We need a 750 W AC power supply for the new network switch, the slide-in kind a technician can change while the switch keeps running. Two sit side by side and share the load. Plan on 100,000 a year. Mains is 100 to 240 V. Output is 12 V at 60 A plus 12 V standby at 2.5 A, even on 100 V, and it has to ride through a 10 ms mains gap. Factory cost stays under $55, with no more than $6 of that for the case and everything on the front.

The switch is fixed. The bay is 80.6 mm wide and 40.6 high, for a body 195 long. Its socket takes a 1.6 mm board edge standing 10.5 mm out of the body, underside 5 mm above the body's underside, as two tongues 8 to 53.2 and 54.4 to 72 mm from the left side. Leave both sides open from 1 to 12 mm up over the last 15 mm for the socket. The bay's right wall, 1 mm steel, has a 15 x 4 mm hole for holding the module in; it starts 4.5 mm behind your front face, centred 16 mm up. Air arrives at the socket end at up to 35 °C and must leave at the front, at most 20 K warmer.

Customers use ordinary 10 A C13 cords, 8 mm thick, with plugs that stand out 30 to 50 mm. A 50 N tug mustn't unplug one. Swapping is done without tools: release under 20 N, and whatever people pull on must take 200 N. With no cord in, nothing may stand out more than 40 mm, because of the rack door. Keep it under 1 kg. Dry equipment rooms, IEC 62368-1, no 12 mm finger on a fan blade. We assemble and test boards ourselves, and have the usual contract suppliers for machining, castings, plastics, sheet metal, extrusions, wire, finishing and catalogue parts.

## Design

**What the bay leaves me**

The body is 80 x 195 x 40 mm, which leaves 0.3 mm each side. Everything on the long faces must be flush, and everything on the front must stay within 80 mm of width, because a second module sits alongside.

I budget 90 W of loss at full load on 100 V. The mains current is then (750 + 90) / 100 = 8.4 A, so a 10 A C14 inlet is enough. Carrying 90 W away at a 15 K rise takes 90 / (1.15 x 1005 x 15) = 0.0052 m³/s, or 5.2 l/s of 35 °C air. The 20 K limit would allow 3.9 l/s, so I design for 5.2.

**A fan as tall as the box**

The fan could push at the socket end or pull at the front. At the socket end the board's top is 6.6 mm up and the cover's underside is at 39.2, which leaves 32.6 mm. A 40 mm fan doesn't fit there, so it goes at the front, beside the inlet.

Even at the front, two 0.8 mm sheets leave 38.4 mm. I therefore cut the floor and the cover away around the fan and let its frame fill the full 40 mm. This also decides the case. A closed aluminium extrusion with 1.2 mm walls leaves 37.6 mm inside and would need milling open at the top and bottom. Folded sheet gets the same cut-outs in the die that blanks it. At 100,000 a year, progressive dies for base, front panel and cover are also what the $6 limit calls for.

The sheet is 0.8 mm galvanised steel, DX51D. Going to 1.2 mm would add about 135 g over floor, walls and cover top (43,000 mm² x 0.4 mm x 0.00785 g/mm³), most of my mass margin.

The fan is a bought 40 x 28 unit, 24.9 CFM (11.8 l/s) in free air. A 3 mm foam pad on the left wall is squeezed into the 1.9 mm beside it, so air can't leak back there. The panel has four openings over the blades, about 725 mm² together, between diagonal spokes. Air enters through 52 square holes of 4.2 mm in the cover's rear flange, 906 mm² in all.

**Flush screws in thin sheet**

The cover's skirts slide inside the base walls, and M3 screws enter from outside into extruded, tapped collars with 1.8 mm of thread. An ordinary 90° head of 5.5 mm diameter needs 1.25 mm of depth and would go through the sheet. A thin 120° head needs 0.72 mm.

**Power parts under a low roof**

For the mains gap I use one 470 µF, 450 V capacitor on a 400 V bus. Down to 340 V it gives ½ x 470 µF x (400² - 340²) = 10.4 J, and at about 790 W drawn from the bus that lasts 13 ms. The can is 30 x 40 mm. Upright it would reach 46.6 mm, so it lies flat and tops out at 36.6.

The bridge, boost switch, boost diode and two half-bridge switches lose 32 W between them. They share one aluminium extrusion, 76 mm long, with its 1 mm fins lying along the air path. I estimate 85 °C from 35 °C air, still to be tested. The sink is live, so a 0.25 mm polycarbonate film covers the floor and left wall in one fold. Flat films cover the right wall and cover.

The six-layer main board carries both tongues itself, which saves a connector. At the main and standby transformers the primary and secondary leads leave on opposite sides, with rows 23 and 14.5 mm apart. The two control boards stand upright on pin headers, edge-on to the air; the rear one has its service header under a window in the cover.

**Holding it in, and letting it go**

Thumbscrews would hold the module but take time and invite a screwdriver. A sliding bolt needs a guide and a separate spring. I use one stainless leaf, 12 x 0.8 mm, riveted inside the right wall. It is spring, arm and catch together.

The catch stands out 2.4 mm through a slot. With the module pushed fully left it still reaches 1.8 mm, right through the bay's 1 mm wall. Its ramp lets it ride in by itself, and its square front edge stops withdrawal. The thumb pushes 67 mm from the leaf's root and the catch is at 37 mm. With EI = 102,400 N·mm², sinking it 2.4 mm takes 2.4 x 6 x 102,400 / (37² x (3 x 67 - 37)) = 6.6 N. About 3 N of preload keeps the leaf from rattling, so release is near 10 N.

The panel's corner slot stops the leaf at about 11 N. The stress at the first rivet hole, 9.4 mm of metal, is then about 780 MPa. Soft strip would stay bent, so the leaf is 420 stainless, formed soft and hardened to 46 HRC. The front end jogs 9.2 mm inward so that the moulded grip stays inside the 80 mm.

**Pulling on the front**

The handle is a 5 mm steel rod bent to a loop, far cheaper than a casting. Taken as a simple beam, 200 N at mid-span gives 200 x 32 / 4 = 1,600 N·mm, or 130 MPa. Two M3 x 35 screws come from behind through the fan's lower holes, so the fan frame backs the panel. The panel hands the pull to three screws and to a return flange of the left wall that lies in front of its edge.

**Plugs of every length**

A wire bail suits one plug length, and ours vary by 20 mm. A toothed nylon strap with a sliding clamp covers 62 mm. Moulded straight, it would stand out over 80 mm with no cord in. I mould it curved, with its tail tucked into the fan outlet, which keeps the front within about 34 mm. The price is strain when it is straightened: 1.1 / (2 x 14.2) = 3.9%. A 1.2 mm steel bracket under the fan's right-hand fixings anchors it.

The clamp holds by one tooth, 2.7 mm wide, that bites 0.6 to 0.65 mm deep into the strap. A tooth 2 mm wide with a bite of 0.3 to 0.45 mm would see 56 to 83 MPa on its face at 50 N, and nylon 6 that has taken up moisture yields at about 45 MPa. Three such small teeth would share the load, but they need a longer pawl and catch on the mould's core.

**Putting it together**

1. Press the standoffs into the base, rivet in the latch and stick in the fan pad.
2. Build the front on the bench: inlet, lamp, fan, bracket, handle. Drop it in, drive its floor and right-wall screws, and fit the earth lead between toothed washers.
3. Lay in the floor and wall liners and the rubber feet.
4. Screw the power devices to the sink, solder everything to the main board, lower it in, screw it down and plug in the leads.
5. Close the cover, drive its screws, and add the labels and the cord retainer.

**Check against the brief**

- Bay and socket: met. 80 x 195 x 40 mm, 40.1 high over the labels, with two lips 0.85 mm ahead of the panel's face; tongues stand out 10.5 mm; the side notches are 16 mm long. The catch, 5 to 18 mm back and 16.1 mm up, lies within the bay's hole.
- Mass: met by estimate, 830 g of the 1 kg allowed.
- Front projection: met, about 34 mm against 40.
- Hold-up: missed at worst. A new capacitor at its rated value gives 13 ms, and with a fifth of it lost about 10.6 ms is left. But it may also start a fifth under its rating: 13.2 x 0.8 x 0.8 = 8.4 ms, before bus ripple. It needs a larger capacitor or a converter that runs on below 340 V, and then a test at the end of its life.
- Release force: met by calculation, about 10 N where 20 is the limit; preload to be tested.
- 200 N pull: rod met at 130 MPa, as even soft C10 steel yields at about 180; panel and return flange to be tested, and also the catch and its rivets, which take the pull if the latch is still engaged.
- 50 N on the cord: not shown yet. The clamp's tooth sees 50 / (2.7 x 0.6) = 31 MPa on its face, and the strap, with 2.7 mm² left at its toothed section, 19 MPa. The weakest link is the pawl behind the tooth: pressed off its middle, it also bends and reaches about 42 MPa, close to the 45 MPa at which moist nylon 6 yields, and the warm exhaust lowers that. The pawl must get thicker or wider, and then be tested.
- Exhaust rise: to be tested. The bracket's foot lies across part of the right-hand outlet opening, and its plate stands 4.6 mm in front of it.
- Finger: met at the fan. The openings are 9 mm wide and the blades start 10.8 mm behind the panel's face.
- Full output on 100 V, load sharing between two modules, swapping under load and IEC 62368-1: to be tested.
- Cost: not costed. The $55 and the $6 both stay open until every part is priced, which must come before release. Stamped sheet, the bent rod, the one-piece latch leaf and the board-edge connector serve it.

One hazard remains: a full-size plug stands in the grip's way, so the cord comes out first. A slim plug may clear it, and then the module can be released with mains connected. Before any module ships, the grip must reach further towards the inlet, so that even the slimmest C13 plug stops it before the catch lets go; how far has to be worked out, as the widest plug must still go in. This change is not in the model yet: it still has the shorter grip.

design.py (build123d, millimetres) builds the pieces and their assembly, and ends with product, the parts list, where each made piece names the folder of its shop programs. Its other words: bodies: what moves as one, the first standing still; joins: how the copies of a body hold; joints: a tree, each at 0 in the pose drawn; after: joints that move first; holds_by: the pair that keeps a setting, or hand, or load; stops: copies that meet at the end of a range; cables: drawn only; order: each copy with the way it comes from, and how far; show: about six seconds of the product at work; comes_out: pulls right out; bends: pressed aside as the other moves; part_of: the larger machine; limbs: a latch, tab or flap that bends as part of its piece; yearly: how many are made in a year; spec: the ratings, loads, sizes and flows of such a product; tools: tool points with their payload. Part 1 of 2:

FILE: design.py
"""750 W hot-swap AC power module. x runs across, y from the front panel to the card edge."""
from math import atan, degrees, radians, tan

from build123d import *


# Case
W, L, H = 80, 195, 40
T, R = 0.8, 0.8  # sheet and inside bend radius
BEND, MID = T + R, T / 2
GAP = 0.05  # between sheets that lie on each other
RELIEF = 1.2
WALL_H, WALL_END, WALL_RETURN = 39.6, 186, 3.5
NOTCH_Y, NOTCH_H = 179, 12  # room for the host's socket
CORNER = 3  # lead-in at the rear corners
TAB_L = 8.4
SIDE_SCREWS = [(33.5, 35.5), (120, 35.5), (182, 27)]  # y, z
TOP_SCREW = (58, 4.4)
FLOOR_SCREW, PANEL_SCREW = (49, 5), (5, 27)
WALL_HOLE, WALL_HOLE_D = (13, 22), 6.5
SINK_D, SINK_HOLE, SINK_CONE = 5.5, 3.5, 120  # countersinks
COLLAR_H, M3 = 1, 3  # tapped collars
SKIRT_Z, EAR_Z, LIP_Z, GRILLE_Z = 31, 23, 35, 14  # lower edges of the cover's flanges
EAR_Y, LIP_X = 178.5, 67.3
WINDOW_X, WINDOW_W, WINDOW_Y = 45.6, 6.4, 177.6
VENT, VENT_PITCH, VENT_COUNT = 4.2, 5.4, (13, 4)
SPOKE, OUTLET_H = 2.2, 36.4  # four openings over the fan's blades

# Fan: 40 x 28, holes 32 apart
FAN, FAN_L, FAN_PITCH, FAN_HOLE, FAN_BORE, FAN_HUB = 40, 28, 32, 3.5, 38, 20
FAN_X, FAN_Z = 22.7, H / 2
FAN_BAY, BAY_NOTCH = (42.9, 29), (7.5, 2.6)
FAN_LEFT, FAN_RIGHT = FAN_X - FAN_PITCH / 2, FAN_X + FAN_PITCH / 2
FAN_LOW, FAN_HIGH = FAN_Z - FAN_PITCH / 2, FAN_Z + FAN_PITCH / 2
PAD_T = 3
HANDLE_D, HANDLE_OUT, HANDLE_R, HANDLE_TAP = 5, 26, 5, 8

# Inlet: IEC 60320 C14
INLET_X, INLET_Z, INLET_FLANGE, INLET_CUT, INLET_L = 56, H / 2, (24, 30.5), (20, 27.5), 16  # cut-out and depth
INLET_PINS = {"L": (-2, 7, 12), "N": (-2, -7, 12), "PE": (2, 0, 15)}  # x, z, length; seen from outside with earth up, line is left
LAMP, LAMP_D = (73, 26), 3.1

# Latch
LEAF_T, LEAF_R, LEAF_W, LEAF_Z = 0.8, 1.2, 12, 8.5
LEAF_X = W - T - LEAF_T / 2
LEAF_ROOT, LEAF_END, RIVET_Y = 42, 56, (44, 52)
RIVET_D, RIVET_HEAD, RIVET_HOLE = 2.5, 4.6, 2.6
KNEE, KNEE_Y, KNEE_FREE = 0.8, (40.5, 35.5), 2.5  # bent further than it sits, for 3 N of preload at the grip
JOG_Y, JOG, TANG_ANGLE, TANG_L, TANG_W = (-9.5, -10.8), 9.2, 10, 9, 9
CATCH_Y, CATCH_L, CATCH_LAND, CATCH_OUT = 5, 13, 1.5, 2.4  # the ramp starts flush with the wall
LATCH_SWING, LATCH_SLOT_X, LATCH_SLOT_Z = 5.15, 74.6, 17.2
GRIP_L, GRIP_H = 19.5, 15.5

# Cord retainer
BRACKET_X, BRACKET_OUT, BRACKET_W, BRACKET_T, BRACKET_R = 32.4, 5.2, 24, 1.2, 1
ANCHOR_X, ANCHOR_SLOT, ANCHOR_T, ANCHOR_W = 41.2, (3.6, 5.3), 1.6, 6.8
STRAP_T, STRAP_W, STRAP_RAIL, TOOTH, TOOTH_PITCH = 1.1, 5, 1, 0.7, 2
STRAP_RUN = [(16, 30), (None, 11), (14.2, 126), (44, 34)]
SLIDER_L, SLIDER_AT, PAWL_X, PAWL_T, PAWL_W, PAWL_ROOT, PAWL_TAB, PAWL_LIFT = 10, 10, -1.2, 1.8, 3.2, 2, 5, 8
CHANNEL_X, CHANNEL_H, LEDGE_X, LEDGE = (-4.4, 0.6), 5.5, -0.8, 0.75
RING_X, RING_D, RING_WALL, RING_L = 8.25, 13.6, 1.1, 11.6
JAW_END, TONGUE_END, TONGUE_AT, TONGUE_R, TONGUE_T, TONGUE_L = 30, 48, (9.6, -0.8), 10, 0.8, 7
TONGUE_ROOT, TONGUE_SWING = (3, 6.7), (-20, 12)  # from wide open, where the jaw gives the rest for an 8 mm cord, to the barb that its hook snaps over
DRAFT = 0.6

BOARD_T, BOARD_Z, BOARD_X, BOARD_END = 1.6, 5, 4, 193
BOARD_TOP = BOARD_Z + BOARD_T
EDGE_Y, POWER_TONGUE, SIGNAL_TONGUE, EDGE_BEVEL = 205.5, (8, 53.2), (54.4, 72), (20, 1.2)
BOARD_SCREWS, EARTH = [(12.2, 47), (71, 24), (8, 187), (72, 187)], (70.5, 13)
STANDOFF_D, BOARD_HOLE, EARTH_D = 5.4, 3.5, 3.5  # the earth screw has the size that IEC 62368-1 asks for 10 A
BOARD_FEET, TOP_PAD = [(65.5, 95), (35, 107), (30, 142)], (42, 10, 3.5)  # rubber under the heavy parts, foam over them
LINER_T, LINER_R, LINER_X, LINER_Y, LINER_H = 0.25, 0.5, 1.75, (38, 176), 38.3  # insulating film; it stands inside the cover's skirt
LINERS = {"side": (29, 118), "top": (W - 6, 120)}  # flat ones for the right wall and the cover

# Heat sink; the devices lie against its face
SINK_X, SINK_Y, SINK_L, SPINE, DEVICE_Z = 17, 60.5, 76, 4, 19.2
FIN_T, FIN_L, FIN_Z = 1, 10.2, (6.5, 9.1, 11.7, 14.3, 16.9, 21.5, 24.1)
ROOF, ROOF_Z = (-10, 7.5), (26.7, 29.3)  # fins to both sides, clear of the case screws
FOOT, FOOT_W, SINK_STEP = 3.5, 11.5, 2  # the step keeps the foot off the devices' pads
SINK_SCREWS, SINK_DEVICES = [(9.5, y) for y in (74, 104, 126)], ("D1", "Q1", "D2", "Q2", "Q3")
INSULATOR_T = 0.3

# Large parts of the main board: place, lead diameter, leads in the order of their numbers
CHOKE_LEADS = [(5, -7.5), (-5, -7.5), (-5, 7.5), (5, 7.5)]
TO220_LEADS = [(2.7, -2.54), (6.6, 0), (2.7, 2.54)]
HEADER_PITCH = 2
HEADER_LEADS = {n: [(HEADER_PITCH * (row + 0.5), HEADER_PITCH * (k - n // 2)) for k in range(n) for row in (0, 1)] for n in (9, 11)}
PARTS = {
    "L1": ((48.5, 48.5), 1.2, CHOKE_LEADS),
    "L2": ((24.5, 48.5), 1.2, CHOKE_LEADS),
    "D1": ((SINK_X, 72), 1.2, [(2.2, 5.08 * (k - 1.5)) for k in range(4)]),
    "L3": ((35, 98), 1.2, [(6, -10), (-6, -5)]),
    "Q1": ((SINK_X + INSULATOR_T, 93), 1.2, [(2.4, 5.45 * (k - 1)) for k in range(3)]),
    "D2": ((SINK_X, 108), 0.8, TO220_LEADS[::2]),
    "C6": ((61, 121), 1.2, [(-5, 0), (5, 0)]),
    "Q2": ((SINK_X, 120.3), 0.8, TO220_LEADS),
    "Q3": ((SINK_X, 131.2), 0.8, TO220_LEADS),
    "T1": ((26, 152), 1.8, [(-3, -12), (11, -12)] + [(x + dx, 11) for x in (-12, 0, 12) for dx in (-3.5, 0, 3.5)]),
    "T2": ((65.5, 147), 0.7, [(x, -7.5) for x in (-6.75, -2.25, 2.25, 6.75)] + [(-6.5, 7), (-1.5, 7)]),
    "J4": ((49.2, 171.5), 0.5, HEADER_LEADS[11]),
    "J6": ((34.3, 125.5), 0.5, HEADER_LEADS[9][:12] + HEADER_LEADS[9][16:]),  # two pairs drawn, for creepage
}
LEAD_OUT, LEAD_PLAY = 3, 0.3
BULK_D, BULK_L = 30, 40
PLUGS = {"mains": (66, 33.2), "fan": (68, 173), "lamp": (68, 179.5)}

# Upright control boards, by their headers: length and rear edge. The first stands under the window
CARDS = {"J4": (34, 192), "J6": (23.5, 137)}
CARD_H, HEADER_Z, HEADER_TAIL = 30.5, 3, 2.8
SERVICE_Y = 184.5

LABEL_T = 0.1
LABELS = {"rating": (7.7, 38, 44.6, 135.8), "airflow": (53.2, 38.6, 15, 25.2), "hazard": (53.2, 142.4, 15, 31)}

UP, DOWN = (Align.CENTER, Align.CENTER, Align.MIN), (Align.CENTER, Align.CENTER, Align.MAX)
SUB = Mode.SUBTRACT


def folded(*points, t=T, r=R):
    """Section of a folded sheet, from the corners of its middle line."""
    points = [Vector(p) for p in points]
    normals = [Vector(a.Y - b.Y, b.X - a.X).normalized() for a, b in zip(points, points[1:])]
    pairs = list(zip(normals[:1] + normals, normals + normals[-1:]))
    left, right = ([p + (m + n) * side * t / 2 / (1 + m.dot(n)) for p, (m, n) in zip(points, pairs)] for side in (1, -1))
    with BuildSketch(mode=Mode.PRIVATE) as section:
        Polygon(*right, *left[::-1], align=None)
        for a, b, (m, n) in list(zip(left, right, pairs))[1:-1]:
            for corner, radius in zip((a, b) if m.cross(n).Z > 0 else (b, a), (r, r + t)):
                fillet(section.vertices().sort_by_distance(corner)[0], radius)
    return section.sketch


def block(x0, x1, y0, y1, z0, z1, mode=Mode.ADD):
    with Locations((x0, y0, z0)):
        Box(x1 - x0, y1 - y0, z1 - z0, align=Align.MIN, mode=mode)


def facing(point, normal):
    return Plane(origin=point, z_dir=normal).location


def side_seats(depth=0):
    """Screw seats in both walls, their axes pointing out."""
    return [facing((x - way * depth, y, z), (way, 0, 0)) for x, way in ((0, -1), (W, 1)) for y, z in SIDE_SCREWS]


def panel_seats(depth=0):
    """Seats of the screws that hold the front panel: top, floor, right wall."""
    return [facing((*TOP_SCREW, H - depth), (0, 0, 1)), facing((*FLOOR_SCREW, depth), (0, 0, -1)), facing((W - depth, *PANEL_SCREW), (1, 0, 0))]


def rivet_seats():
    return [facing((W, y, LEAF_Z), (1, 0, 0)) for y in RIVET_Y]


def countersinks(seats, d=SINK_D, hole=SINK_HOLE):
    with Locations(*seats):
        CounterSinkHole(hole / 2, d / 2, T + 0.01, SINK_CONE)


def collars(seats):
    """Extruded holes, tapped M3."""
    with Locations(*seats):
        Cylinder((M3 + T) / 2, T + COLLAR_H, align=DOWN)
        Cylinder(M3 / 2, T + COLLAR_H, align=DOWN, mode=SUB)


def make_base():
    with BuildPart() as base:
        with BuildSketch(Plane.XZ):
            add(folded((MID, WALL_H), (MID, MID), (W - MID, MID), (W - MID, WALL_H)))
        extrude(amount=-WALL_END)
        block(0, W, NOTCH_Y, L, 0, NOTCH_H, SUB)
        with BuildSketch():  # the floor runs on under the socket
            a, b = BEND + RELIEF, NOTCH_Y + RELIEF
            Polygon((a, NOTCH_Y), (W - a, NOTCH_Y), (W - a, b), (W, b), (W, L - CORNER), (W - CORNER, L), (CORNER, L), (0, L - CORNER), (0, b), (a, b), align=None)
        extrude(amount=T)
        block(0, FAN_BAY[0], 0, FAN_BAY[1], 0, BEND, SUB)
        block(0, T, 0, R - GAP, 0, H, SUB)
        with BuildSketch(Plane.XY.offset(BEND)):  # the left wall turns in before the front panel
            add(folded((MID, 3), (MID, -GAP - MID), (WALL_RETURN, -GAP - MID)))
        extrude(amount=WALL_H - BEND)
        countersinks(side_seats() + panel_seats()[1:])
        countersinks(rivet_seats(), RIVET_HEAD, RIVET_HOLE)
        with Locations(facing((0, *WALL_HOLE), (-1, 0, 0))):
            Hole(WALL_HOLE_D / 2, T)
        with Locations(*BOARD_SCREWS, EARTH):  # for the standoffs
            Hole(STANDOFF_D / 2, T)
        with BuildSketch(Plane.YZ.offset(W - T)):  # slot for the catch
            with Locations((CATCH_Y + CATCH_L / 2, LEAF_Z + LEAF_W / 2 + LEAF_R)):
                RectangleRounded(CATCH_L + 1, 2.6, 0.4)
        extrude(amount=T, mode=SUB)
    return base.part


def make_front_panel():
    """Carries fan, handle, inlet and lamp."""
    left, step, right = BEND + GAP, FAN_BAY[0] - 0.2, W - T - GAP - BEND
    foot, low, high = H - WALL_H, T + GAP + BEND, H - T - GAP - BEND
    with BuildSketch() as outlet:
        Circle(FAN_BORE / 2)
        Circle(FAN_HUB / 2, mode=SUB)
        with PolarLocations(0, 2, 45, 180):
            Rectangle(FAN, SPOKE, mode=SUB)
        fillet(outlet.vertices(), 1)
        Rectangle(FAN, OUTLET_H, mode=Mode.INTERSECT)
    with BuildPart() as panel:
        with BuildSketch(Plane.XZ):
            Polygon((left, foot), (step, foot), (step, low), (LATCH_SLOT_X, low), (LATCH_SLOT_X, LATCH_SLOT_Z),
                    (right, LATCH_SLOT_Z), (right, high), (step, high), (step, WALL_H), (left, WALL_H), align=None)
            with Locations((step + RELIEF / 2, low), (step + RELIEF / 2, high)):
                SlotOverall(3 * RELIEF, RELIEF, rotation=90, mode=SUB)
            with Locations((INLET_X, INLET_Z)):
                RectangleRounded(*INLET_CUT, 1, mode=SUB)
            with Locations(LAMP):
                Circle(LAMP_D / 2, mode=SUB)
            with Locations((FAN_LEFT, FAN_LOW), (FAN_RIGHT, FAN_LOW)):
                Circle(1.7, mode=SUB)
            with Locations((FAN_LEFT, FAN_HIGH), (FAN_RIGHT, FAN_HIGH)):
                Circle(2.15, mode=SUB)
            with Locations((FAN_X, FAN_Z)):
                add(outlet.sketch, mode=SUB)
        extrude(amount=-T)
        with BuildSketch(Plane.XY.offset(LATCH_SLOT_Z)):
            add(folded((right - 1, MID), (right + BEND - MID, MID), (right + BEND - MID, TAB_L)))
        extrude(amount=high - LATCH_SLOT_Z)
        for z, way, end in ((low, -1, LATCH_SLOT_X), (high, 1, LIP_X - RELIEF)):
            with BuildSketch(Plane.YZ.offset(step + RELIEF)):
                add(folded((MID, z - way), (MID, z + way * (BEND - MID)), (TAB_L, z + way * (BEND - MID))))
            extrude(amount=end - step - RELIEF)
        collars(panel_seats(T + GAP))
    return panel.part


def vent_places():
    return [(W / 2 + p.position.X, GRILLE_Z + 11.9 + p.position.Y) for p in GridLocations(VENT_PITCH, VENT_PITCH, *VENT_COUNT).local_locations]


def make_cover():
    edge, top = T + GAP, H - MID
    flat, rear, wing = edge + BEND, L - BEND, CORNER + 1.5
    with BuildPart() as cover:
        with BuildSketch(Plane.XY.offset(H - T)) as roof:
            bay_x, bay_y = FAN_BAY
            notch_x, notch_y = bay_x - BAY_NOTCH[0], bay_y + BAY_NOTCH[1]
            Polygon((bay_x, 0), (LIP_X - RELIEF, 0), (LIP_X - RELIEF, 1.3), (LIP_X, 1.3), (LIP_X, R - GAP), (W - edge, R - GAP), (W - edge, TAB_L), (W - flat, TAB_L),
                    (W - flat, WALL_END), (W - edge, WALL_END), (W - edge, rear - CORNER), (W - wing, rear), (wing, rear), (edge, rear - CORNER), (edge, WALL_END),
                    (flat, WALL_END), (flat, bay_y), (notch_x, bay_y), (notch_x, notch_y), (bay_x, notch_y), align=None)
            fillet(roof.vertices().sort_by_distance((notch_x, bay_y))[0], 1)
        extrude(amount=T)
        for x, way, start in ((edge + MID, 1, bay_y), (W - edge - MID, -1, TAB_L + RELIEF)):
            for y0, y1, z in ((start, EAR_Y - 2, SKIRT_Z), (EAR_Y, WALL_END - RELIEF, EAR_Z)):
                with BuildSketch(Plane.XZ.offset(-y0)):
                    add(folded((x, z), (x, top), (x + 3 * way, top)))
                extrude(amount=y0 - y1)
        with BuildSketch(Plane.YZ.offset(LIP_X)):  # lip over the panel
            add(folded((-GAP - MID, LIP_Z), (-GAP - MID, top), (3, top)))
        extrude(amount=W - edge - LIP_X)
        # Rear grille, with wings round the corners
        with BuildSketch(Plane.YZ.offset(wing)):
            add(folded((L - 3, top), (L - MID, top), (L - MID, GRILLE_Z)))
        extrude(amount=W - 2 * wing)
        with BuildSketch(Plane.XY.offset(GRILLE_Z)):
            a, b = MID + CORNER - 0.2, L - MID
            add(folded((MID, WALL_END + 0.3), (MID, b - a + MID), (a, b), (W - a, b), (W - MID, b - a + MID), (W - MID, WALL_END + 0.3)))
        extrude(amount=H - BEND - GRILLE_Z)
        with BuildSketch(Plane.XZ.offset(-L)):
            with Locations(*vent_places()):
                RectangleRounded(VENT, VENT, 0.5)
        extrude(amount=T, mode=SUB)
        with BuildSketch(Plane.XY.offset(H - BEND)):
            with Locations((WINDOW_X, L)):
                RectangleRounded(WINDOW_W, 2 * (L - WINDOW_Y), 1)
        extrude(amount=BEND, mode=SUB)
        with BuildSketch(Plane.XY.offset(H - T)):
            with Locations((TOP_SCREW[0], 0)):
                RectangleRounded(3.8, 1.6, 0.4)
        extrude(amount=T, mode=SUB)
        collars(side_seats(edge))
        countersinks(panel_seats()[:1])
    return cover.part


def grip_place():
    """The shoulder of the leaf's tang, just past its last bend; the tang runs along -y."""
    return Pos(LEAF_X - JOG, JOG_Y[1], LEAF_Z) * Rot(0, 0, TANG_ANGLE) * Pos(0, -2)


def make_latch_leaf():
    """Bent soft, then hardened to spring temper. From its knee it leans back to the wall, on whose front edge it presses."""
    tip, lean = (grip_place() * Pos(0, -TANG_L)).position, KNEE / KNEE_Y[1]
    arm = Plane(Pos(LEAF_X, 0, LEAF_Z) * Rot(0, 0, degrees(atan(lean))))
    top, root, reach = LEAF_W / 2 + LEAF_R + LEAF_T / 2, LEAF_R + LEAF_T / 2, W + CATCH_OUT - LEAF_X + lean * CATCH_Y
    with BuildPart() as leaf:
        with BuildSketch(Plane.XY.offset(LEAF_Z)):
            add(folded((LEAF_X, LEAF_END), (LEAF_X, KNEE_Y[0]), (LEAF_X - KNEE, KNEE_Y[1]), (LEAF_X - lean * JOG_Y[0], JOG_Y[0]),
                       (LEAF_X - JOG, JOG_Y[1]), (tip.X, tip.Y), t=LEAF_T, r=LEAF_R))
        extrude(amount=LEAF_W / 2, both=True)
        with BuildSketch(Plane(arm.location * Plane.XZ.offset(-CATCH_Y).location)):  # the catch, folded from the upper edge
            add(folded((0, LEAF_W / 2 - 1), (0, top), (reach, top), t=LEAF_T, r=LEAF_R))
        extrude(amount=-CATCH_L)
        with BuildSketch(arm.offset(top)):  # its front edge is square, its rear one a ramp
            Polygon((reach, CATCH_Y + CATCH_LAND), (reach, CATCH_Y + CATCH_L), (root, CATCH_Y + CATCH_L), align=None)
        extrude(amount=LEAF_T, both=True, mode=SUB)
        with Locations(*rivet_seats()):
            Hole(RIVET_HOLE / 2, T + LEAF_T)
        with Locations(grip_place()), Locations(*[(0, -TANG_L / 2 - 0.5, z * LEAF_W / 2) for z in (-1, 1)]):
            Box(2, TANG_L + 1, LEAF_W - TANG_W, mode=SUB)
        with BuildSketch(Plane(grip_place() * Plane.YZ.location)), Locations((-TANG_L / 2, 0)):  # keys the grip
            Circle(1.75)
        extrude(amount=1, both=True, mode=SUB)
    return leaf.part


def leaf_in_grip():
    return grip_place().inverse() * make_latch_leaf()


def make_latch_grip():
    """Moulded over the leaf's tang."""
    with BuildPart() as grip:
        with BuildSketch():
            with BuildLine():
                Polyline((3, -6), (2.5, 0), (-2.7, 0), (-0.9, -GRIP_L))
                ThreePointArc((-0.9, -GRIP_L), (5, -18.8), (6, -14))
                ThreePointArc((6, -14), (4, -10.5), (3, -6))
            make_face()
        extrude(amount=GRIP_H / 2, both=True, taper=DRAFT)
        with BuildSketch(Plane.XY.offset(-GRIP_H / 2)):  # cored from below
            with Locations((2.5, -15.6)):
                SlotOverall(4.6, 3.6, rotation=90)
            with Locations((1.5, -13)):
                SlotOverall(5, 2.4, rotation=105)
        extrude(amount=GRIP_H - 2, taper=1, mode=SUB)
        add(leaf_in_grip(), mode=SUB)
    return grip.part


def make_handle():
    with BuildPart() as handle:
        with BuildLine() as path:
            FilletPolyline((0, 0), (0, -HANDLE_OUT), (FAN_PITCH, -HANDLE_OUT), (FAN_PITCH, 0), radius=HANDLE_R)
        with BuildSketch(Plane.XZ):
            Circle(HANDLE_D / 2)
        sweep(path=path.line)
        with Locations(*[facing((x, 0, 0), (0, 1, 0)) for x in (0, FAN_PITCH)]):
            Hole(M3 / 2, HANDLE_TAP)
            Hole(1.25, HANDLE_TAP + 1.5)
    return handle.part

def make_bracket():
    """Stands on the panel under the fan's right-hand screws; its arms follow the grille's spokes."""
    t, heel, nose, side = BRACKET_T, BRACKET_X + BRACKET_R + BRACKET_T / 2, ANCHOR_X + ANCHOR_W / 2, BRACKET_W / 2
    ear_x, ear_z = (heel + t, FAN_RIGHT + 3.8), H / 2 - 0.2
    level = Plane.XZ.shift_origin((0, 0, FAN_Z))
    with BuildPart() as bracket:
        with BuildSketch(level) as foot:
            half = [(heel, side), (ear_x[0], side), (ear_x[0], ear_z), (ear_x[1], ear_z), (ear_x[1], side + 1), (ear_x[0], side / 2)]
            Polygon(*half, *[(x, -z) for x, z in half[::-1]], align=None)
            fillet([v for v in foot.vertices() if abs(v.Y) > side + 0.5], 1.4)
            with Locations((FAN_RIGHT, FAN_LOW - FAN_Z)):
                Circle(1.7, mode=SUB)
            with Locations((FAN_RIGHT, FAN_HIGH - FAN_Z)):
                Circle(2.15, mode=SUB)
        extrude(amount=t)
        with BuildSketch(Plane.XY.offset(FAN_Z)):
            add(folded((ear_x[0], -t / 2), (BRACKET_X, -t / 2), (BRACKET_X, -BRACKET_OUT), (nose, -BRACKET_OUT), t=t, r=BRACKET_R))
        extrude(amount=side, both=True)
        with BuildSketch(level.offset(BRACKET_OUT)):  # the plate tapers to the anchor
            for way in (-1, 1):
                Polygon((ear_x[0], way * side), (nose, way * side), (nose, way * STRAP_W), align=None)
        extrude(amount=t, both=True, mode=SUB)
        with BuildSketch(Plane.XZ.offset(BRACKET_OUT)):
            with Locations((ANCHOR_X, FAN_Z)):
                RectangleRounded(*ANCHOR_SLOT, 0.4)
        extrude(amount=t, both=True, mode=SUB)
    return bracket.part


def strap_line():
    """Middle line of the strap, from its anchor plate to the tail."""
    place, edges = Pos(0, -ANCHOR_T) * Rot(0, 0, -90), []
    for radius, run in STRAP_RUN:
        with BuildLine(mode=Mode.PRIVATE) as line:
            JernArc((0, 0), (1, 0), radius, -run) if radius else Line((0, 0), (run, 0))
        edges.append(place * line.edge())
        place *= Pos(line.edge() @ 1) * Rot(0, 0, -run if radius else 0)
    return edges

def strap_place(along):
    """A place on the strap, x toward the tail and y toward its smooth side."""
    for edge in strap_line():
        if along <= edge.length:
            return Plane(edge @ (along / edge.length), edge % (along / edge.length)).location
        along -= edge.length


PAWL_AT = STRAP_RUN[0][0] * radians(STRAP_RUN[0][1]) + SLIDER_AT


def make_strap():
    with BuildPart() as strap:
        with BuildSketch():
            trace(strap_line(), STRAP_T)
            Rectangle(ANCHOR_W, ANCHOR_T, align=(Align.CENTER, Align.MAX))
            edge, seat = ANCHOR_SLOT[0] / 2, BRACKET_T + 0.15  # arrow head; the steps of its wings centre it in the slot
            half = [(0.5, 0), (0.5, 3.5), (edge - 0.65, 1.6), (edge - 0.65, 0.5), (edge - 0.1, 0.5), (edge - 0.1, seat), (edge + 0.5, seat), (0.85, 4.3)]
            Polygon(*half, *[(-x, y) for x, y in half[::-1]], align=None)
        extrude(amount=STRAP_W / 2, both=True)
        with BuildSketch(Plane.XY.offset(-STRAP_W / 2)):  # ratchet teeth, under a smooth rail
            with Locations(*[strap_place(PAWL_AT + 0.1 + k * TOOTH_PITCH) for k in range(-7, 25)]):
                face = -STRAP_T / 2
                Polygon((-1.5, face - 0.1), (0, face - 0.1), (0, face + TOOTH), (-0.4, face + TOOTH), align=None)
        extrude(amount=STRAP_W - STRAP_RAIL, mode=SUB)
    return strap.part


def drafted(sketch, amount):
    """Adds a prism whose walls draw away from the parting plane z = 0."""
    with BuildPart(mode=Mode.PRIVATE) as prism:
        extrude(sketch, amount=amount, dir=(0, 0, 1))
        draft(prism.faces() - prism.faces().filter_by(Axis.Z), Plane.XY, DRAFT if amount > 0 else -DRAFT)
    add(prism.part)


def pawl_room():
    """The slot behind the pawl, into which it is lifted."""
    with BuildSketch() as section, Locations((PAWL_X - PAWL_T, 0)):
        Rectangle(PAWL_X - PAWL_T - CHANNEL_X[0], PAWL_W + 0.4, align=(Align.MAX, Align.CENTER))
    with BuildPart(mode=Mode.PRIVATE) as room:
        drafted(section.sketch, SLIDER_L - PAWL_ROOT)
    return room.part


def bow(centre, radius, t, start, end):
    with BuildLine(mode=Mode.PRIVATE) as line:
        inner, outer = (CenterArc(centre, radius + side * t / 2, start, end - start) for side in (-1, 1))
        Line(inner @ 0, outer @ 0), Line(inner @ 1, outer @ 1)
    make_face(line.edges())


def make_cord_clamp():
    """z runs along the strap toward its anchor and y downward; the pawl's tooth is at z = 0. The ring is moulded open."""
    (back, floor), jaw_r, lip = CHANNEL_X, (RING_D - RING_WALL) / 2, RING_X + RING_D / 2 + 0.1
    with BuildSketch() as plate, Locations((floor + 1.05, 0)):
        RectangleRounded(2.1, 16, 0.8)
    with BuildSketch() as slider:
        with Locations((back - 1.4, 0)):
            RectangleRounded(floor - back + 3, CHANNEL_H + 2.6, 0.6, align=(Align.MIN, Align.CENTER))
        with Locations((back, 0)):
            Rectangle(10, CHANNEL_H, align=(Align.MIN, Align.CENTER), mode=SUB)
        with Locations((LEDGE_X, 0)), GridLocations(0, CHANNEL_H, 1, 2):  # ledges keep the strap off the pawl
            Rectangle(0.9, 2 * LEDGE, align=(Align.MAX, Align.CENTER))
    with BuildSketch() as jaw:  # with its finger lip, and a barb at its end
        bow((RING_X, 0), jaw_r, RING_WALL, 190, 360 + JAW_END)
        Polygon((lip - 1.1, -0.5), (lip - 0.5, 0.5), (lip, -0.5), (lip, -6.4), (lip - 1.1, -6.4), align=None)
        with Locations((RING_X, 0)), PolarLocations(jaw_r, 1, JAW_END):
            Polygon((0, -1.2), (1.4, -1.9), (1.5, -1.3), (0, 0.8), (-RING_WALL / 2, 0), align=None)
    with BuildSketch() as tongue:  # its hook snaps over the barb; the flare leads the cord in, and is pulled to open it
        bow(TONGUE_AT, TONGUE_R, TONGUE_T, TONGUE_END, 138)
        with Locations(TONGUE_AT), PolarLocations(TONGUE_R, 1, TONGUE_END):
            Polygon((-1.2, 0.4), (-1.3, -0.2), (1.4, -3), (2.1, -2.3), (TONGUE_T / 2, 0), (-TONGUE_T / 2, 0), align=None)
    with BuildSketch() as pawl, Locations((PAWL_X - PAWL_T / 2, 0)):  # runs on as the release tab
        Rectangle(PAWL_T, PAWL_W)
    with BuildPart() as clamp:
        for section, length in ((plate, SLIDER_L + 2.5), (plate, -2.5), (slider, SLIDER_L), (jaw, RING_L), (tongue, TONGUE_L), (pawl, SLIDER_L), (pawl, -PAWL_TAB)):
            drafted(section.sketch, length)
        with BuildSketch(Plane.XZ):  # room for a fingertip under the tab
            Polygon((PAWL_X, -1.5), (PAWL_X, -PAWL_TAB), (PAWL_X - 1, -PAWL_TAB), align=None)
        extrude(amount=PAWL_W, both=True, mode=SUB)
        block(back - 0.5, PAWL_X - 0.3, 0.15 - PAWL_W / 2, PAWL_W / 2 - 0.15, 0, SLIDER_L)
        add(pawl_room(), mode=SUB)
        with BuildSketch(Plane.XZ.offset(1.2)):
            tip = TOOTH - STRAP_T / 2 - 0.05
            Polygon((PAWL_X - 0.2, 0), (tip, 0), (tip, 0.25), (PAWL_X - 0.2, 2.4), align=None)
        extrude(amount=-2.7)
    return clamp.part


def make_fan_pad():
    with BuildPart() as pad:
        Box(FAN_L - 1, WALL_H - BEND, PAD_T, align=Align.MIN)
    return pad.part


def make_top_pad():
    with BuildPart() as pad:
        Box(*TOP_PAD, align=DOWN)
    return pad.part


def make_case_liner():
    """One sheet over the floor and up the left wall, round the live heat sink."""
    (front, rear), t = LINER_Y, LINER_T
    with BuildPart() as liner:
        with BuildSketch(Plane.XZ.offset(-front)):
            add(folded((LINER_X + t / 2, LINER_H), (LINER_X + t / 2, T + t / 2), (W - BEND, T + t / 2), t=t, r=LINER_R))
        extrude(amount=front - rear)
        with BuildSketch(Plane.XY.offset(T)), Locations((59, 34)):  # under the fuse and the mains plug
            RectangleRounded(30, 13, 2)
        extrude(amount=t)
        with Locations((*BOARD_SCREWS[0], T + t)):
            Hole(STANDOFF_D / 2 + 0.5, t)
        with BuildSketch(Plane.YZ), Locations(SIDE_SCREWS[1]), Locations((0, 2.6)):  # clears the cover's collar
            SlotOverall(10, 4.8, rotation=90)
        extrude(amount=LINER_X + t, mode=SUB)
    return liner.part


def make_liner(name):
    """Its rear edge lies on the x axis."""
    with BuildPart() as liner:
        with BuildSketch():
            RectangleRounded(*LINERS[name], 2, align=(Align.CENTER, Align.MAX))
        extrude(amount=LINER_T)
    return liner.part


def make_label(name):
    """A blank sticker."""
    with BuildPart() as label:
        with BuildSketch():
            RectangleRounded(*LABELS[name][2:], 1.5, align=Align.MIN)
        extrude(amount=LABEL_T)
    return label.part


def sink_profile():
    """Seen along the air; the devices' face is at x = 0, the board at y = 0."""
    with BuildSketch(mode=Mode.PRIVATE) as profile:
        Polygon((-SINK_STEP, 0), (-SINK_STEP, SINK_STEP), (0, SINK_STEP), (0, ROOF_Z[-1]), (-SPINE, ROOF_Z[-1]), (-SPINE, FOOT), (-FOOT_W, FOOT), (-FOOT_W, 0), align=None)
        for (tip, end), heights in (((-SPINE - FIN_L, -SPINE), FIN_Z), (ROOF, ROOF_Z)):
            with Locations(*[(tip, z) for z in heights]):
                Rectangle(end - tip, FIN_T, align=(Align.MIN, Align.CENTER))
        fillet(profile.vertices(), 0.4)
    return profile.sketch


def sink_holes():
    """Tapped M3: mouth, direction and depth."""
    return ([((x - SINK_X, y - SINK_Y, 0), (0, 0, 1), FOOT) for x, y in SINK_SCREWS]
            + [((0, PARTS[ref][0][1] - SINK_Y, DEVICE_Z), (-1, 0, 0), SPINE) for ref in SINK_DEVICES])


def make_sink():
    with BuildPart() as sink:
        with BuildSketch(Plane.XZ):
            add(sink_profile())
        extrude(amount=-SINK_L)
        for mouth, way, depth in sink_holes():
            with Locations(facing(mouth, way)):
                Cylinder(M3 / 2, depth, align=UP, mode=SUB)
    return sink.part


def board_outline():
    (a, b), (c, d), right, lead = POWER_TONGUE, SIGNAL_TONGUE, W - BOARD_X, 0.8
    with BuildSketch(mode=Mode.PRIVATE) as outline:
        Polygon((BOARD_X, 33), (45, 33), (45, 26), (66.5, 26), (66.5, 20), (right, 20), (right, BOARD_END), (d, BOARD_END),
                (d, EDGE_Y - lead), (d - lead, EDGE_Y), (c + lead, EDGE_Y), (c, EDGE_Y - lead), (c, L), (b, L), (b, EDGE_Y - lead), (b - lead, EDGE_Y),
                (a + lead, EDGE_Y), (a, EDGE_Y - lead), (a, BOARD_END), (BOARD_X, BOARD_END), align=None)
        fillet(outline.vertices().filter_by_position(Axis.Y, 0, BOARD_END), 1)
        fillet(outline.vertices().filter_by_position(Axis.Y, L, L), 0.55)
    return outline.sketch


def make_main_board():
    with BuildPart() as board:
        with BuildSketch():
            add(board_outline())
            with Locations(*BOARD_SCREWS, *SINK_SCREWS):
                Circle(BOARD_HOLE / 2, mode=SUB)
            for place, d, leads in PARTS.values():
                with Locations(place), Locations(*leads):
                    Circle((d + LEAD_PLAY) / 2, mode=SUB)
        extrude(amount=BOARD_T)
        angle, depth = EDGE_BEVEL
        with BuildSketch(Plane.YZ):
            for z, way in ((0, 1), (BOARD_T, -1)):
                Polygon((EDGE_Y - depth, z), (EDGE_Y, z), (EDGE_Y, z + way * depth * tan(radians(angle))), align=None)
        extrude(amount=W, mode=SUB)
    return board.part


def card_holes(ref):
    """The pin header's holes in its control board, whose x runs from the rear edge forward."""
    (_, y), _, leads = PARTS[ref]
    return [(CARDS[ref][1] - y - dy, HEADER_Z + dx - leads[0][0]) for dx, dy in leads]


def card_outline(ref):
    with BuildSketch(mode=Mode.PRIVATE) as outline:
        RectangleRounded(CARDS[ref][0], CARD_H, 1, align=Align.MIN)
    return outline.sketch


def make_control_board(ref):
    with BuildPart() as board:
        with BuildSketch():
            add(card_outline(ref))
            with Locations(*card_holes(ref)):
                Circle((PARTS[ref][1] + LEAD_PLAY) / 2, mode=SUB)
        extrude(amount=BOARD_T)
    return board.part


# Bought parts. Those of the main board stand on z = 0, its upper face.
def leads(ref, top):
    _, d, places = PARTS[ref]
    with Locations((0, 0, -LEAD_OUT)), Locations(*places):
        Cylinder(d / 2, top + LEAD_OUT, align=UP)


def make_choke(ref, d, width):
    """A wound toroid, upright on its base."""
    with BuildPart() as choke:
        with BuildSketch(Plane.YZ):
            with Locations((0, d / 2 + 1)):
                Circle(d / 2)
                Circle(d / 5, mode=SUB)
        extrude(amount=width / 2 - 0.5, both=True)
        fillet(choke.edges().filter_by(GeomType.CIRCLE), d / 9)
        Box(width, 0.8 * d, 2, align=UP)
        leads(ref, 1)
    return choke.part


def make_transformer(ref, w, l, h):
    """Ferrite core round a winding, on a pinned bobbin."""
    with BuildPart() as transformer:
        Box(w, l, 2.5, align=UP)
        Box(w, 0.62 * l, h, align=UP)
        with Locations((0, 0, h / 2 + 1)):
            Box(0.76 * w, l, 0.62 * h, mode=SUB)
            Cylinder(0.46 * l, 0.62 * h)
        leads(ref, 1)
    return transformer.part


def make_bulk_capacitor():
    _, d, places = PARTS["C6"]
    with BuildPart() as capacitor:
        with Locations(facing((0, -3, BULK_D / 2), (0, -1, 0))):
            Cylinder(BULK_D / 2, BULK_L, align=UP)
        fillet(capacitor.edges().filter_by(GeomType.CIRCLE), 1)
        with Locations(*[(x, -1.5, BULK_D / 2) for x, _ in places]):
            Box(d + 0.4, 5, d)
        leads("C6", BULK_D / 2)
    return capacitor.part


def make_device(ref, w, h, t, hole_z, tab=None, shoulder=None):
    """A power package with its back at x = 0; hole_z is measured from its lower edge."""
    _, d, places = PARTS[ref]
    low = DEVICE_Z - hole_z
    with BuildPart() as device:
        block(0, t, -w / 2, w / 2, low, low + h)
        if tab:
            block(tab, t, -w / 2, w / 2, DEVICE_Z - 3.4, low + h, SUB)
        with Locations(facing((t, 0, DEVICE_Z), (1, 0, 0))):
            Hole(1.65, t)
        for x, y in places:
            if x > t:  # formed forward, for creepage
                block(t - 1, x + 0.6, y - 0.5, y + 0.5, low, low + d)
            if shoulder:  # TO-247: the leads' shoulders stand on the board
                block(x - 0.3, x + 0.3, y - shoulder / 2, y + shoulder / 2, 0, low)
        leads(ref, low + 0.4)
    return device.part


def make_insulator():
    with BuildPart() as pad:
        block(0, INSULATOR_T, -9, 9, 3, ROOF_Z[0] - FIN_T)
        with Locations(facing((INSULATOR_T, 0, DEVICE_Z), (1, 0, 0))):
            Hole(1.65, INSULATOR_T)
    return pad.part


def make_pin_header(ref):
    places = PARTS[ref][2]
    with BuildPart() as header:
        half = places[-1][1] + HEADER_PITCH / 2
        block(0, 2 * HEADER_PITCH, -half, half, 0, 2)
        for x, y in places:
            z = HEADER_Z + x - places[0][0]
            block(-HEADER_TAIL, x + 0.2, y - 0.2, y + 0.2, z - 0.2, z + 0.2)
            block(x - 0.2, x + 0.2, y - 0.2, y + 0.2, -LEAD_OUT, z)
    return header.part


def make_fan_frame():
    """About the fan's axis z, the outlet face at z = 0."""
    with BuildPart() as frame:
        for z in (0, FAN_L - 3.5):
            with BuildSketch(Plane.XY.offset(z)):
                RectangleRounded(FAN, FAN, 1.5)
            extrude(amount=3.5)
        with BuildSketch():
            Circle(FAN / 2 - 0.1)
            with GridLocations(FAN - 5.4, FAN - 5.4, 2, 2):
                RectangleRounded(5.4, 5.4, 1.5)
            with GridLocations(FAN_PITCH, FAN_PITCH, 2, 2):
                Circle(3)
        extrude(amount=FAN_L)
        Hole(FAN_BORE / 2, FAN_L)
        with GridLocations(FAN_PITCH, FAN_PITCH, 2, 2):
            Hole(FAN_HOLE / 2, FAN_L)
        Cylinder(FAN_HUB / 2, 7, align=UP)
        Cylinder(3, 20, align=UP)
        with PolarLocations(FAN_BORE / 2 - 4.5, 4, 45):
            Box(10, 1, 6, align=UP)
    return frame.part


def make_fan_rotor():
    with BuildPart() as rotor:
        with Locations((0, 0, 7.5)):
            Cylinder(FAN_HUB / 2, FAN_L - 9, align=UP)
        blade = Pos((FAN_BORE + FAN_HUB) / 4 - 0.8, 0, 10) * Face.make_rect((FAN_BORE - FAN_HUB) / 2 + 0.4, 1.2)
        with PolarLocations(0, 5):
            add(Solid.extrude_linear_with_rotation(blade, (0, 0, 0), (0, 0, 14), 50))
        Cylinder(3.05, 20, align=UP, mode=SUB)
    return rotor.part


def make_inlet():
    """IEC 60320 C14: recess 24.25 x 16.3, pins 2 x 4, 14 apart, earth 4 off and 3 longer."""
    floor = INLET_L - 2
    with BuildPart() as inlet:
        with BuildSketch(Plane.XZ):
            RectangleRounded(*INLET_FLANGE, 1.5)
        extrude(amount=3)
        with BuildSketch(Plane.XZ):
            RectangleRounded(INLET_CUT[0] - 0.2, INLET_CUT[1] - 0.2, 1)
        extrude(amount=-INLET_L)
        with BuildSketch(Plane.XY):  # snap barbs
            for x in (-1, 1):
                Polygon((x * 9.5, T + GAP), (x * (INLET_CUT[0] / 2 + 0.5), T + GAP), (x * 9.5, 7), align=None)
        extrude(amount=3, both=True)
        with BuildSketch(Plane.XZ.offset(3)) as recess:
            Rectangle(16.3, 24.25)
            chamfer(recess.vertices().group_by(Axis.X)[-1], 4.5)
        extrude(amount=-floor - 3, mode=SUB)
        for x, z, length in INLET_PINS.values():
            block(x - 2, x + 2, floor - length, floor, z - 1, z + 1)
            block(x - 2.4, x + 2.4, INLET_L, INLET_L + 6, z - 0.4, z + 0.4)
    return inlet.part


def make_lamp():
    with BuildPart() as lamp:
        Cylinder(LAMP_D / 2 + 0.5, 1.8, align=UP)
        fillet(lamp.edges().sort_by(Axis.Z)[-1], 1.3)
        Cylinder(LAMP_D / 2 - GAP, 7, align=DOWN)
        with Locations((0, 0, -T - GAP)):  # snap collar
            Cone(LAMP_D / 2 - GAP, LAMP_D / 2 + 0.35, 2.5, align=DOWN)
    return lamp.part


def make_ring(outer, inner, t):
    with BuildPart() as ring:
        Cylinder(outer / 2, t, align=UP)
        Hole(inner / 2, t)
    return ring.part


def make_earth_lug():
    with BuildPart() as lug:
        add(make_ring(7.2, EARTH_D + 0.2, 0.6))
        block(-6.5, -2.5, -1.5, 1.5, 0, 0.6)
        with Locations((-6, 0, 0)):
            Cylinder(1.5, 6, align=UP)
    return Rot(0, 0, -55) * lug.part


def make_foot():
    with BuildPart() as foot:
        Cone(4.2, 5, 4, align=DOWN)
    return foot.part


def cross_recess(z, size, depth):
    with Locations((0, 0, z)), PolarLocations(0, 2, 0, 180):
        Box(size, 0.7, depth, align=DOWN, mode=SUB)


def make_pan_screw(d, length, head=5.6, height=2.4):
    with BuildPart() as screw:
        Cylinder(head / 2, height, align=UP)
        fillet(screw.edges().sort_by(Axis.Z)[-1], 1.2)
        Cylinder(d / 2, length, align=DOWN)
        cross_recess(height, 3, 1.4)
    return screw.part


def countersunk(d, head, length):
    Cone(d / 2, head / 2, (head - d) / 2 / tan(radians(SINK_CONE / 2)), align=DOWN)
    Cylinder(d / 2, length, align=DOWN)


def make_case_screw():
    with BuildPart() as screw:
        countersunk(M3, SINK_D, 4)
        cross_recess(0, 2.4, 1.2)
    return screw.part


def make_rivet():
    with BuildPart() as rivet:
        countersunk(RIVET_D, RIVET_HEAD, T + LEAF_T)
        with Locations((0, 0, -T - LEAF_T)):
            Cylinder(2, 1, align=DOWN)
    return rivet.part


def on_board(ref):
    return Pos(*PARTS[ref][0], BOARD_TOP)


def upright(ref):
    return Plane((PARTS[ref][0][0], CARDS[ref][1], BOARD_TOP), (0, -1, 0), (-1, 0, 0)).location


FAN_AT = Pos(FAN_X, T, FAN_Z) * Rot(-90, 0, 0)
ANCHOR_AT = Pos(ANCHOR_X, -BRACKET_OUT - BRACKET_T / 2, FAN_Z)
CLAMP_AT = ANCHOR_AT * strap_place(PAWL_AT) * Plane((0, 0, 0), (0, 1, 0), (-1, 0, 0)).location
DEVICES = {"D1": (22, 18.5, 3.5, 13), "Q1": (16, 21, 5, 14.8, None, 2.2), "D2": (10.2, 15.9, 4.6, 12.7, 2.7), "Q2": (10.2, 15.9, 4.6, 12.7, 2.7)}
DEVICE_SEATS = {ref: on_board(ref) * facing((t, 0, DEVICE_Z), (1, 0, 0)) for ref, t in (("D1", 3.5), ("Q1", 5), ("D2", 2.7), ("Q2", 2.7), ("Q3", 2.7))}

if __name__ == "__main__":
    filter_choke, switch = make_choke("L1", 22, 14), make_device("Q2", *DEVICES["Q2"])
    case_screw, rivet, washer, foot = make_case_screw(), make_rivet(), make_ring(7, EARTH_D + 0.2, 0.5), make_foot()
    standoff = make_ring(STANDOFF_D, M3, BOARD_Z)  # its clinching head lies in the sheet
    board_screw, device_screw, handle_screw, fan_screw = make_pan_screw(M3, 6), make_pan_screw(M3, 8), make_pan_screw(M3, 35), make_pan_screw(4, 10, 6)
    assembly = Compound(children=[
        Pos() * make_base(),  # Base-1
        Pos() * make_front_panel(),  # Front panel-1
        Pos() * make_cover(),  # Cover-1
        *[seat * case_screw for seat in side_seats() + panel_seats()],  # Case screw
        *[Pos(x, y) * standoff for x, y in BOARD_SCREWS],  # Standoff
        Pos(*EARTH) * make_ring(STANDOFF_D, EARTH_D, BOARD_Z),  # Earth standoff-1
        Pos() * make_latch_leaf(),  # Latch leaf-1
        grip_place() * make_latch_grip(),  # Latch grip-1
        *[seat * rivet for seat in rivet_seats()],  # Rivet
        FAN_AT * make_fan_frame(),  # Fan frame-1
        FAN_AT * make_fan_rotor(),  # Fan rotor-1
        Pos(T, BEND, BEND) * Plane.YZ.location * make_fan_pad(),  # Fan pad-1
        *[facing((x, y, FAN_HIGH), (0, -1, 0)) * fan_screw for x, y in ((FAN_LEFT, 0), (FAN_RIGHT, -BRACKET_T))],  # Fan screw
        Pos(FAN_LEFT, -BRACKET_T, FAN_LOW) * make_handle(),  # Handle-1
        facing((FAN_LEFT, 0, FAN_LOW), (0, -1, 0)) * make_ring(6, 3.2, BRACKET_T),  # Handle washer-1
        *[facing((x, T + FAN_L, FAN_LOW), (0, 1, 0)) * handle_screw for x in (FAN_LEFT, FAN_RIGHT)],  # Handle screw

        Pos() * make_bracket(),  # Retainer bracket-1
        ANCHOR_AT * make_strap(),  # Retainer strap-1
        CLAMP_AT * make_cord_clamp(),  # Cord clamp-1
        Pos(INLET_X, 0, INLET_Z) * make_inlet(),  # Mains inlet-1
        facing((LAMP[0], 0, LAMP[1]), (0, -1, 0)) * make_lamp(),  # Status lamp-1
        *[Pos(*EARTH, BOARD_Z + z) * washer for z in (0, 1.1)],  # Toothed washer
        Pos(*EARTH, BOARD_Z + 0.5) * make_earth_lug(),  # Earth lug-1
        Pos(*EARTH, BOARD_Z + 1.6) * make_pan_screw(EARTH_D, 6, 7, 2.6),  # Earth screw-1
        Pos() * make_case_liner(),  # Case liner-1
        Pos(W - T - LINER_T, LINER_Y[1], BEND + LINERS["side"][0] / 2) * Rot(0, 90, 0) * make_liner("side"),  # Side liner-1
        Pos(W / 2, 153, H - T - LINER_T) * make_liner("top"),  # Top liner-1
        Pos(48, PARTS["L3"][0][1], H - T - LINER_T) * make_top_pad(),  # Top pad-1
        *[facing((x, y, T + LINER_T), (0, 0, -1)) * foot for x, y in BOARD_FEET],  # Board foot
        Pos(0, 0, BOARD_Z) * make_main_board(),  # Main board-1
        *[Pos(x, y, BOARD_TOP) * board_screw for x, y in BOARD_SCREWS],  # Board screw
        Pos(SINK_X, SINK_Y, BOARD_TOP) * make_sink(),  # Heat sink-1
        *[facing((x, y, BOARD_Z), (0, 0, -1)) * board_screw for x, y in SINK_SCREWS],  # Sink screw
        on_board("D1") * make_device("D1", *DEVICES["D1"]),  # Bridge rectifier-1
        on_board("Q1") * make_device("Q1", *DEVICES["Q1"]),  # Boost switch-1
        on_board("Q1") * Pos(-INSULATOR_T, 0) * make_insulator(),  # Thermal pad-1
        on_board("D2") * make_device("D2", *DEVICES["D2"]),  # Boost diode-1
        *[on_board(ref) * switch for ref in ("Q2", "Q3")],  # Half-bridge switch

        *[DEVICE_SEATS[ref] * device_screw for ref in ("D1", "D2", "Q2", "Q3")],  # Device screw
        DEVICE_SEATS["Q1"] * make_pan_screw(M3, 10),  # Boost switch screw-1
        *[on_board(ref) * filter_choke for ref in ("L1", "L2")],  # Filter choke
        on_board("L3") * make_choke("L3", 29, 18),  # Boost choke-1
        on_board("C6") * make_bulk_capacitor(),  # Bulk capacitor-1
        on_board("T1") * make_transformer("T1", 36, 28, 27),  # Main transformer-1
        on_board("T2") * make_transformer("T2", 20, 20, 17),  # Standby transformer-1
        on_board("J4") * make_pin_header("J4"),  # Pin header-1
        upright("J4") * make_control_board("J4"),  # Control board-1
        on_board("J6") * make_pin_header("J6"),  # Primary pin header-1
        upright("J6") * make_control_board("J6"),  # Primary control board-1
        Pos(*LABELS["rating"][:2], H) * make_label("rating"),  # Rating label-1
        Pos(*LABELS["airflow"][:2], H) * make_label("airflow"),  # Airflow label-1
        Pos(*LABELS["hazard"][:2], H) * make_label("hazard"),  # Hazard label-1
    ])


def made(folder, material, finish, **more):
    return {"folder": folder, "material": material, "finish": finish, **more}


def bought(name, material, finish, grams, **more):
    return {"bought": name, "material": material, "finish": finish, "grams": grams, **more}


def thread(male, d, pitch, start, end):
    return {"male": male, "d": d, "pitch": pitch, "from": list(start), "to": list(end)}


def tapped(seats, depth):
    return [thread(False, M3, 0.5, seat.position, (seat * Pos(0, 0, -depth)).position) for seat in seats]


def sink_threads():
    return [thread(False, M3, 0.5, mouth, Vector(mouth) + Vector(way) * depth) for mouth, way, depth in sink_holes()]


def copies(name, *numbers):
    return [f"{name}-{n}" for n in numbers]


def put(names, way, travel, **more):
    return {"put": [names] if isinstance(names, str) else names, "from": list(way), "travel": travel, **more}


def cable(d, finish, *points):
    return {"d": d, "finish": finish, "through": [["case", list(at), list(way)] for at, way in points]}


def terminal(pin):
    x, z, _ = INLET_PINS[pin]
    return (INLET_X + x, INLET_L + 6, INLET_Z + z), REAR


def plug(name, dx, height):
    return (PLUGS[name][0] + dx, PLUGS[name][1], BOARD_TOP + height), BELOW


TOP, BELOW, LEFT, RIGHT, FRONT, REAR = (0, 0, 1), (0, 0, -1), (-1, 0, 0), (1, 0, 0), (0, -1, 0), (0, 1, 0)
STEEL, CASE_FINISH, RED = "galvanised steel DX51D", "zinc steel", "#c23a52 plastic"
FAN_NAME = "fan 40 x 28 12 V 6 W 24.9 CFM 485 Pa 17600 rpm"
STRAP_WAY = (CLAMP_AT * Pos(0, 0, -1)).position - CLAMP_AT.position
STANDOFFS, FEET = [*copies("Standoff", 1, 2, 3, 4), "Earth standoff-1"], copies("Board foot", 1, 2, 3)
SOLDERED = ["Bridge rectifier-1", "Boost switch-1", "Boost diode-1", *copies("Half-bridge switch", 1, 2), *copies("Filter choke", 1, 2),
            "Boost choke-1", "Bulk capacitor-1", "Main transformer-1", "Standby transformer-1", "Pin header-1", "Primary pin header-1"]

product = {
    "name": "750 W hot-swap AC power supply",
    "yearly": 100000,
    "part_of": "network switch",
    "pieces": {
        "Base": made("base", STEEL, CASE_FINISH),
        "Front panel": made("front_panel", STEEL, CASE_FINISH, threads=tapped(panel_seats(T + GAP), T + COLLAR_H)),
        "Cover": made("cover", STEEL, CASE_FINISH, threads=tapped(side_seats(T + GAP), T + COLLAR_H)),
        "Latch leaf": made("latch_leaf", "stainless steel 420", "stainless steel", flexible=True),
        "Latch grip": made("latch_grip", "PC-ABS V0", "#c8343c plastic"),
        "Handle": made("handle", "cold-heading steel C10C", "black paint", threads=tapped([facing((x, 0, 0), REAR) for x in (0, FAN_PITCH)], HANDLE_TAP)),
        "Retainer bracket": made("retainer_bracket", STEEL, CASE_FINISH),
        "Retainer strap": made("retainer_strap", "PA6 V0", RED, flexible=True),
        "Cord clamp": made("cord_clamp", "PA6 V0", RED),
        "Fan pad": made("fan_pad", "foam", "#2a2826 foam"),  # both pads are of a UL 94 V0 grade
        "Top pad": made("top_pad", "foam", "#2a2826 foam"),
        "Case liner": made("case_liner", "PC V0", "#3a3a3a plastic", flexible=True),
        "Side liner": made("side_liner", "PC V0", "#3a3a3a plastic", flexible=True),
        "Top liner": made("top_liner", "PC V0", "#3a3a3a plastic", flexible=True),
        "Rating label": made("rating_label", "PET", "white plastic"),
        "Airflow label": made("airflow_label", "PET", "#f7e81e plastic"),
        "Hazard label": made("hazard_label", "PET", "#f7e81e plastic"),
        "Heat sink": made("heat_sink", "aluminium 6063-T6", "aluminium", threads=sink_threads()),
        "Main board": made("main_board", "FR4", "green"),
        "Control board": made("control_board", "FR4", "green"),
        "Primary control board": made("primary_control_board", "FR4", "green"),
        "Fan frame": bought(FAN_NAME, "PBT-GF30 V0", "black plastic", 28),
        "Fan rotor": bought(FAN_NAME, "PBT-GF30 V0", "black plastic", 14),
        "Mains inlet": bought("IEC 60320 C14 snap-in inlet 250 V 10 A, solder tabs", "PA6-GF30 V0", "black plastic", 9),
        "Status lamp": bought("snap-in panel LED 3 mm, green, 2 V 10 mA, with leads", "PC", "#27502f plastic", 0.15),
        "Bridge rectifier": bought("bridge rectifier GBU 600 V 15 A, 14 W", "bakelite", "black plastic", 4),
        "Boost switch": bought("MOSFET TO-247 600 V 80 milliohm, 10 W", "bakelite", "black plastic", 6),
        "Boost diode": bought("SiC diode TO-220F 650 V 8 A, 3 W", "bakelite", "black plastic", 2),
        "Half-bridge switch": bought("MOSFET TO-220F 600 V 125 milliohm, 2.5 W", "bakelite", "black plastic", 2),
        "Thermal pad": bought("insulating thermal pad TO-247, 0.3 mm", "silicone", "grey rubber", 0.3),
        "Filter choke": bought("common-mode choke 2 x 5 mH 10 A, 1.5 W", "copper", "copper", 24),
        "Boost choke": bought("powder toroid choke 617 uH 10 A, 5 W", "copper", "copper", 68),
        "Bulk capacitor": bought("electrolytic capacitor 470 uF 450 V, 30 x 40", "aluminium 1050-H14", "#2b1d18 plastic", 44),
        "Main transformer": bought("resonant transformer PQI35, 16:1:1, 100 uH with 8 uH leakage, 9 W loss", "ferrite", "#3c3c40 plastic", 105),
        "Standby transformer": bought("flyback transformer RM8, 12 V 3 A, 1 W loss", "ferrite", "#d9b326 plastic", 18),
        "Pin header": bought("right-angle pin header 2 x 11, 2 mm pitch", "brass C260", "black plastic", 1),
        "Primary pin header": bought("right-angle pin header 2 x 9, 2 mm pitch, 14 pins fitted", "brass C260", "black plastic", 1),
        "Earth lug": bought("flag ring terminal M3.5 for 1 mm2", "copper", "tin", 0.6),
        "Toothed washer": bought("DIN 6798 J 3.7 lock washer, internal teeth", "spring steel", CASE_FINISH, 0.05),
        "Handle washer": bought("spacer washer 3.2 x 6 x 1.2", "steel DC01", CASE_FINISH, 0.2),
        "Standoff": bought("thin-sheet self-clinching standoff M3 x 5, for a 5.4 hole", "free-cutting steel 11SMnPb30", CASE_FINISH, 0.7,
                           threads=[thread(False, M3, 0.5, (0, 0, BOARD_Z), (0, 0, 0))]),
        "Earth standoff": bought("thin-sheet self-clinching standoff M3.5 x 5, for a 5.4 hole", "free-cutting steel 11SMnPb30", CASE_FINISH, 0.6,
                                 threads=[thread(False, EARTH_D, 0.6, (0, 0, BOARD_Z), (0, 0, 0))]),
        "Board foot": {"bought": "FOOT 10x4"},
        "Rivet": bought("countersunk rivet 2.5 x 4", "cold-heading steel C10C", CASE_FINISH, 0.2, set=True),
        "Case screw": bought("thin-head countersunk screw M3x4, cross recess, with locking patch", "cold-heading steel C10C", CASE_FINISH, 0.3,
                             threads=[thread(True, M3, 0.5, (0, 0, -T), (0, 0, -4))]),
        "Fan screw": bought("thread-forming pan screw for plastics 4 x 10, cross recess", "cold-heading steel C10C", "nickel", 1,
                            threads=[thread(True, 4, -1.4, (0, 0, 0), (0, 0, -10))]),
        "Handle screw": {"bought": "ISO7045 M3x35 with locking patch"},
        "Board screw": {"bought": "ISO7045 M3x6 with locking patch"},
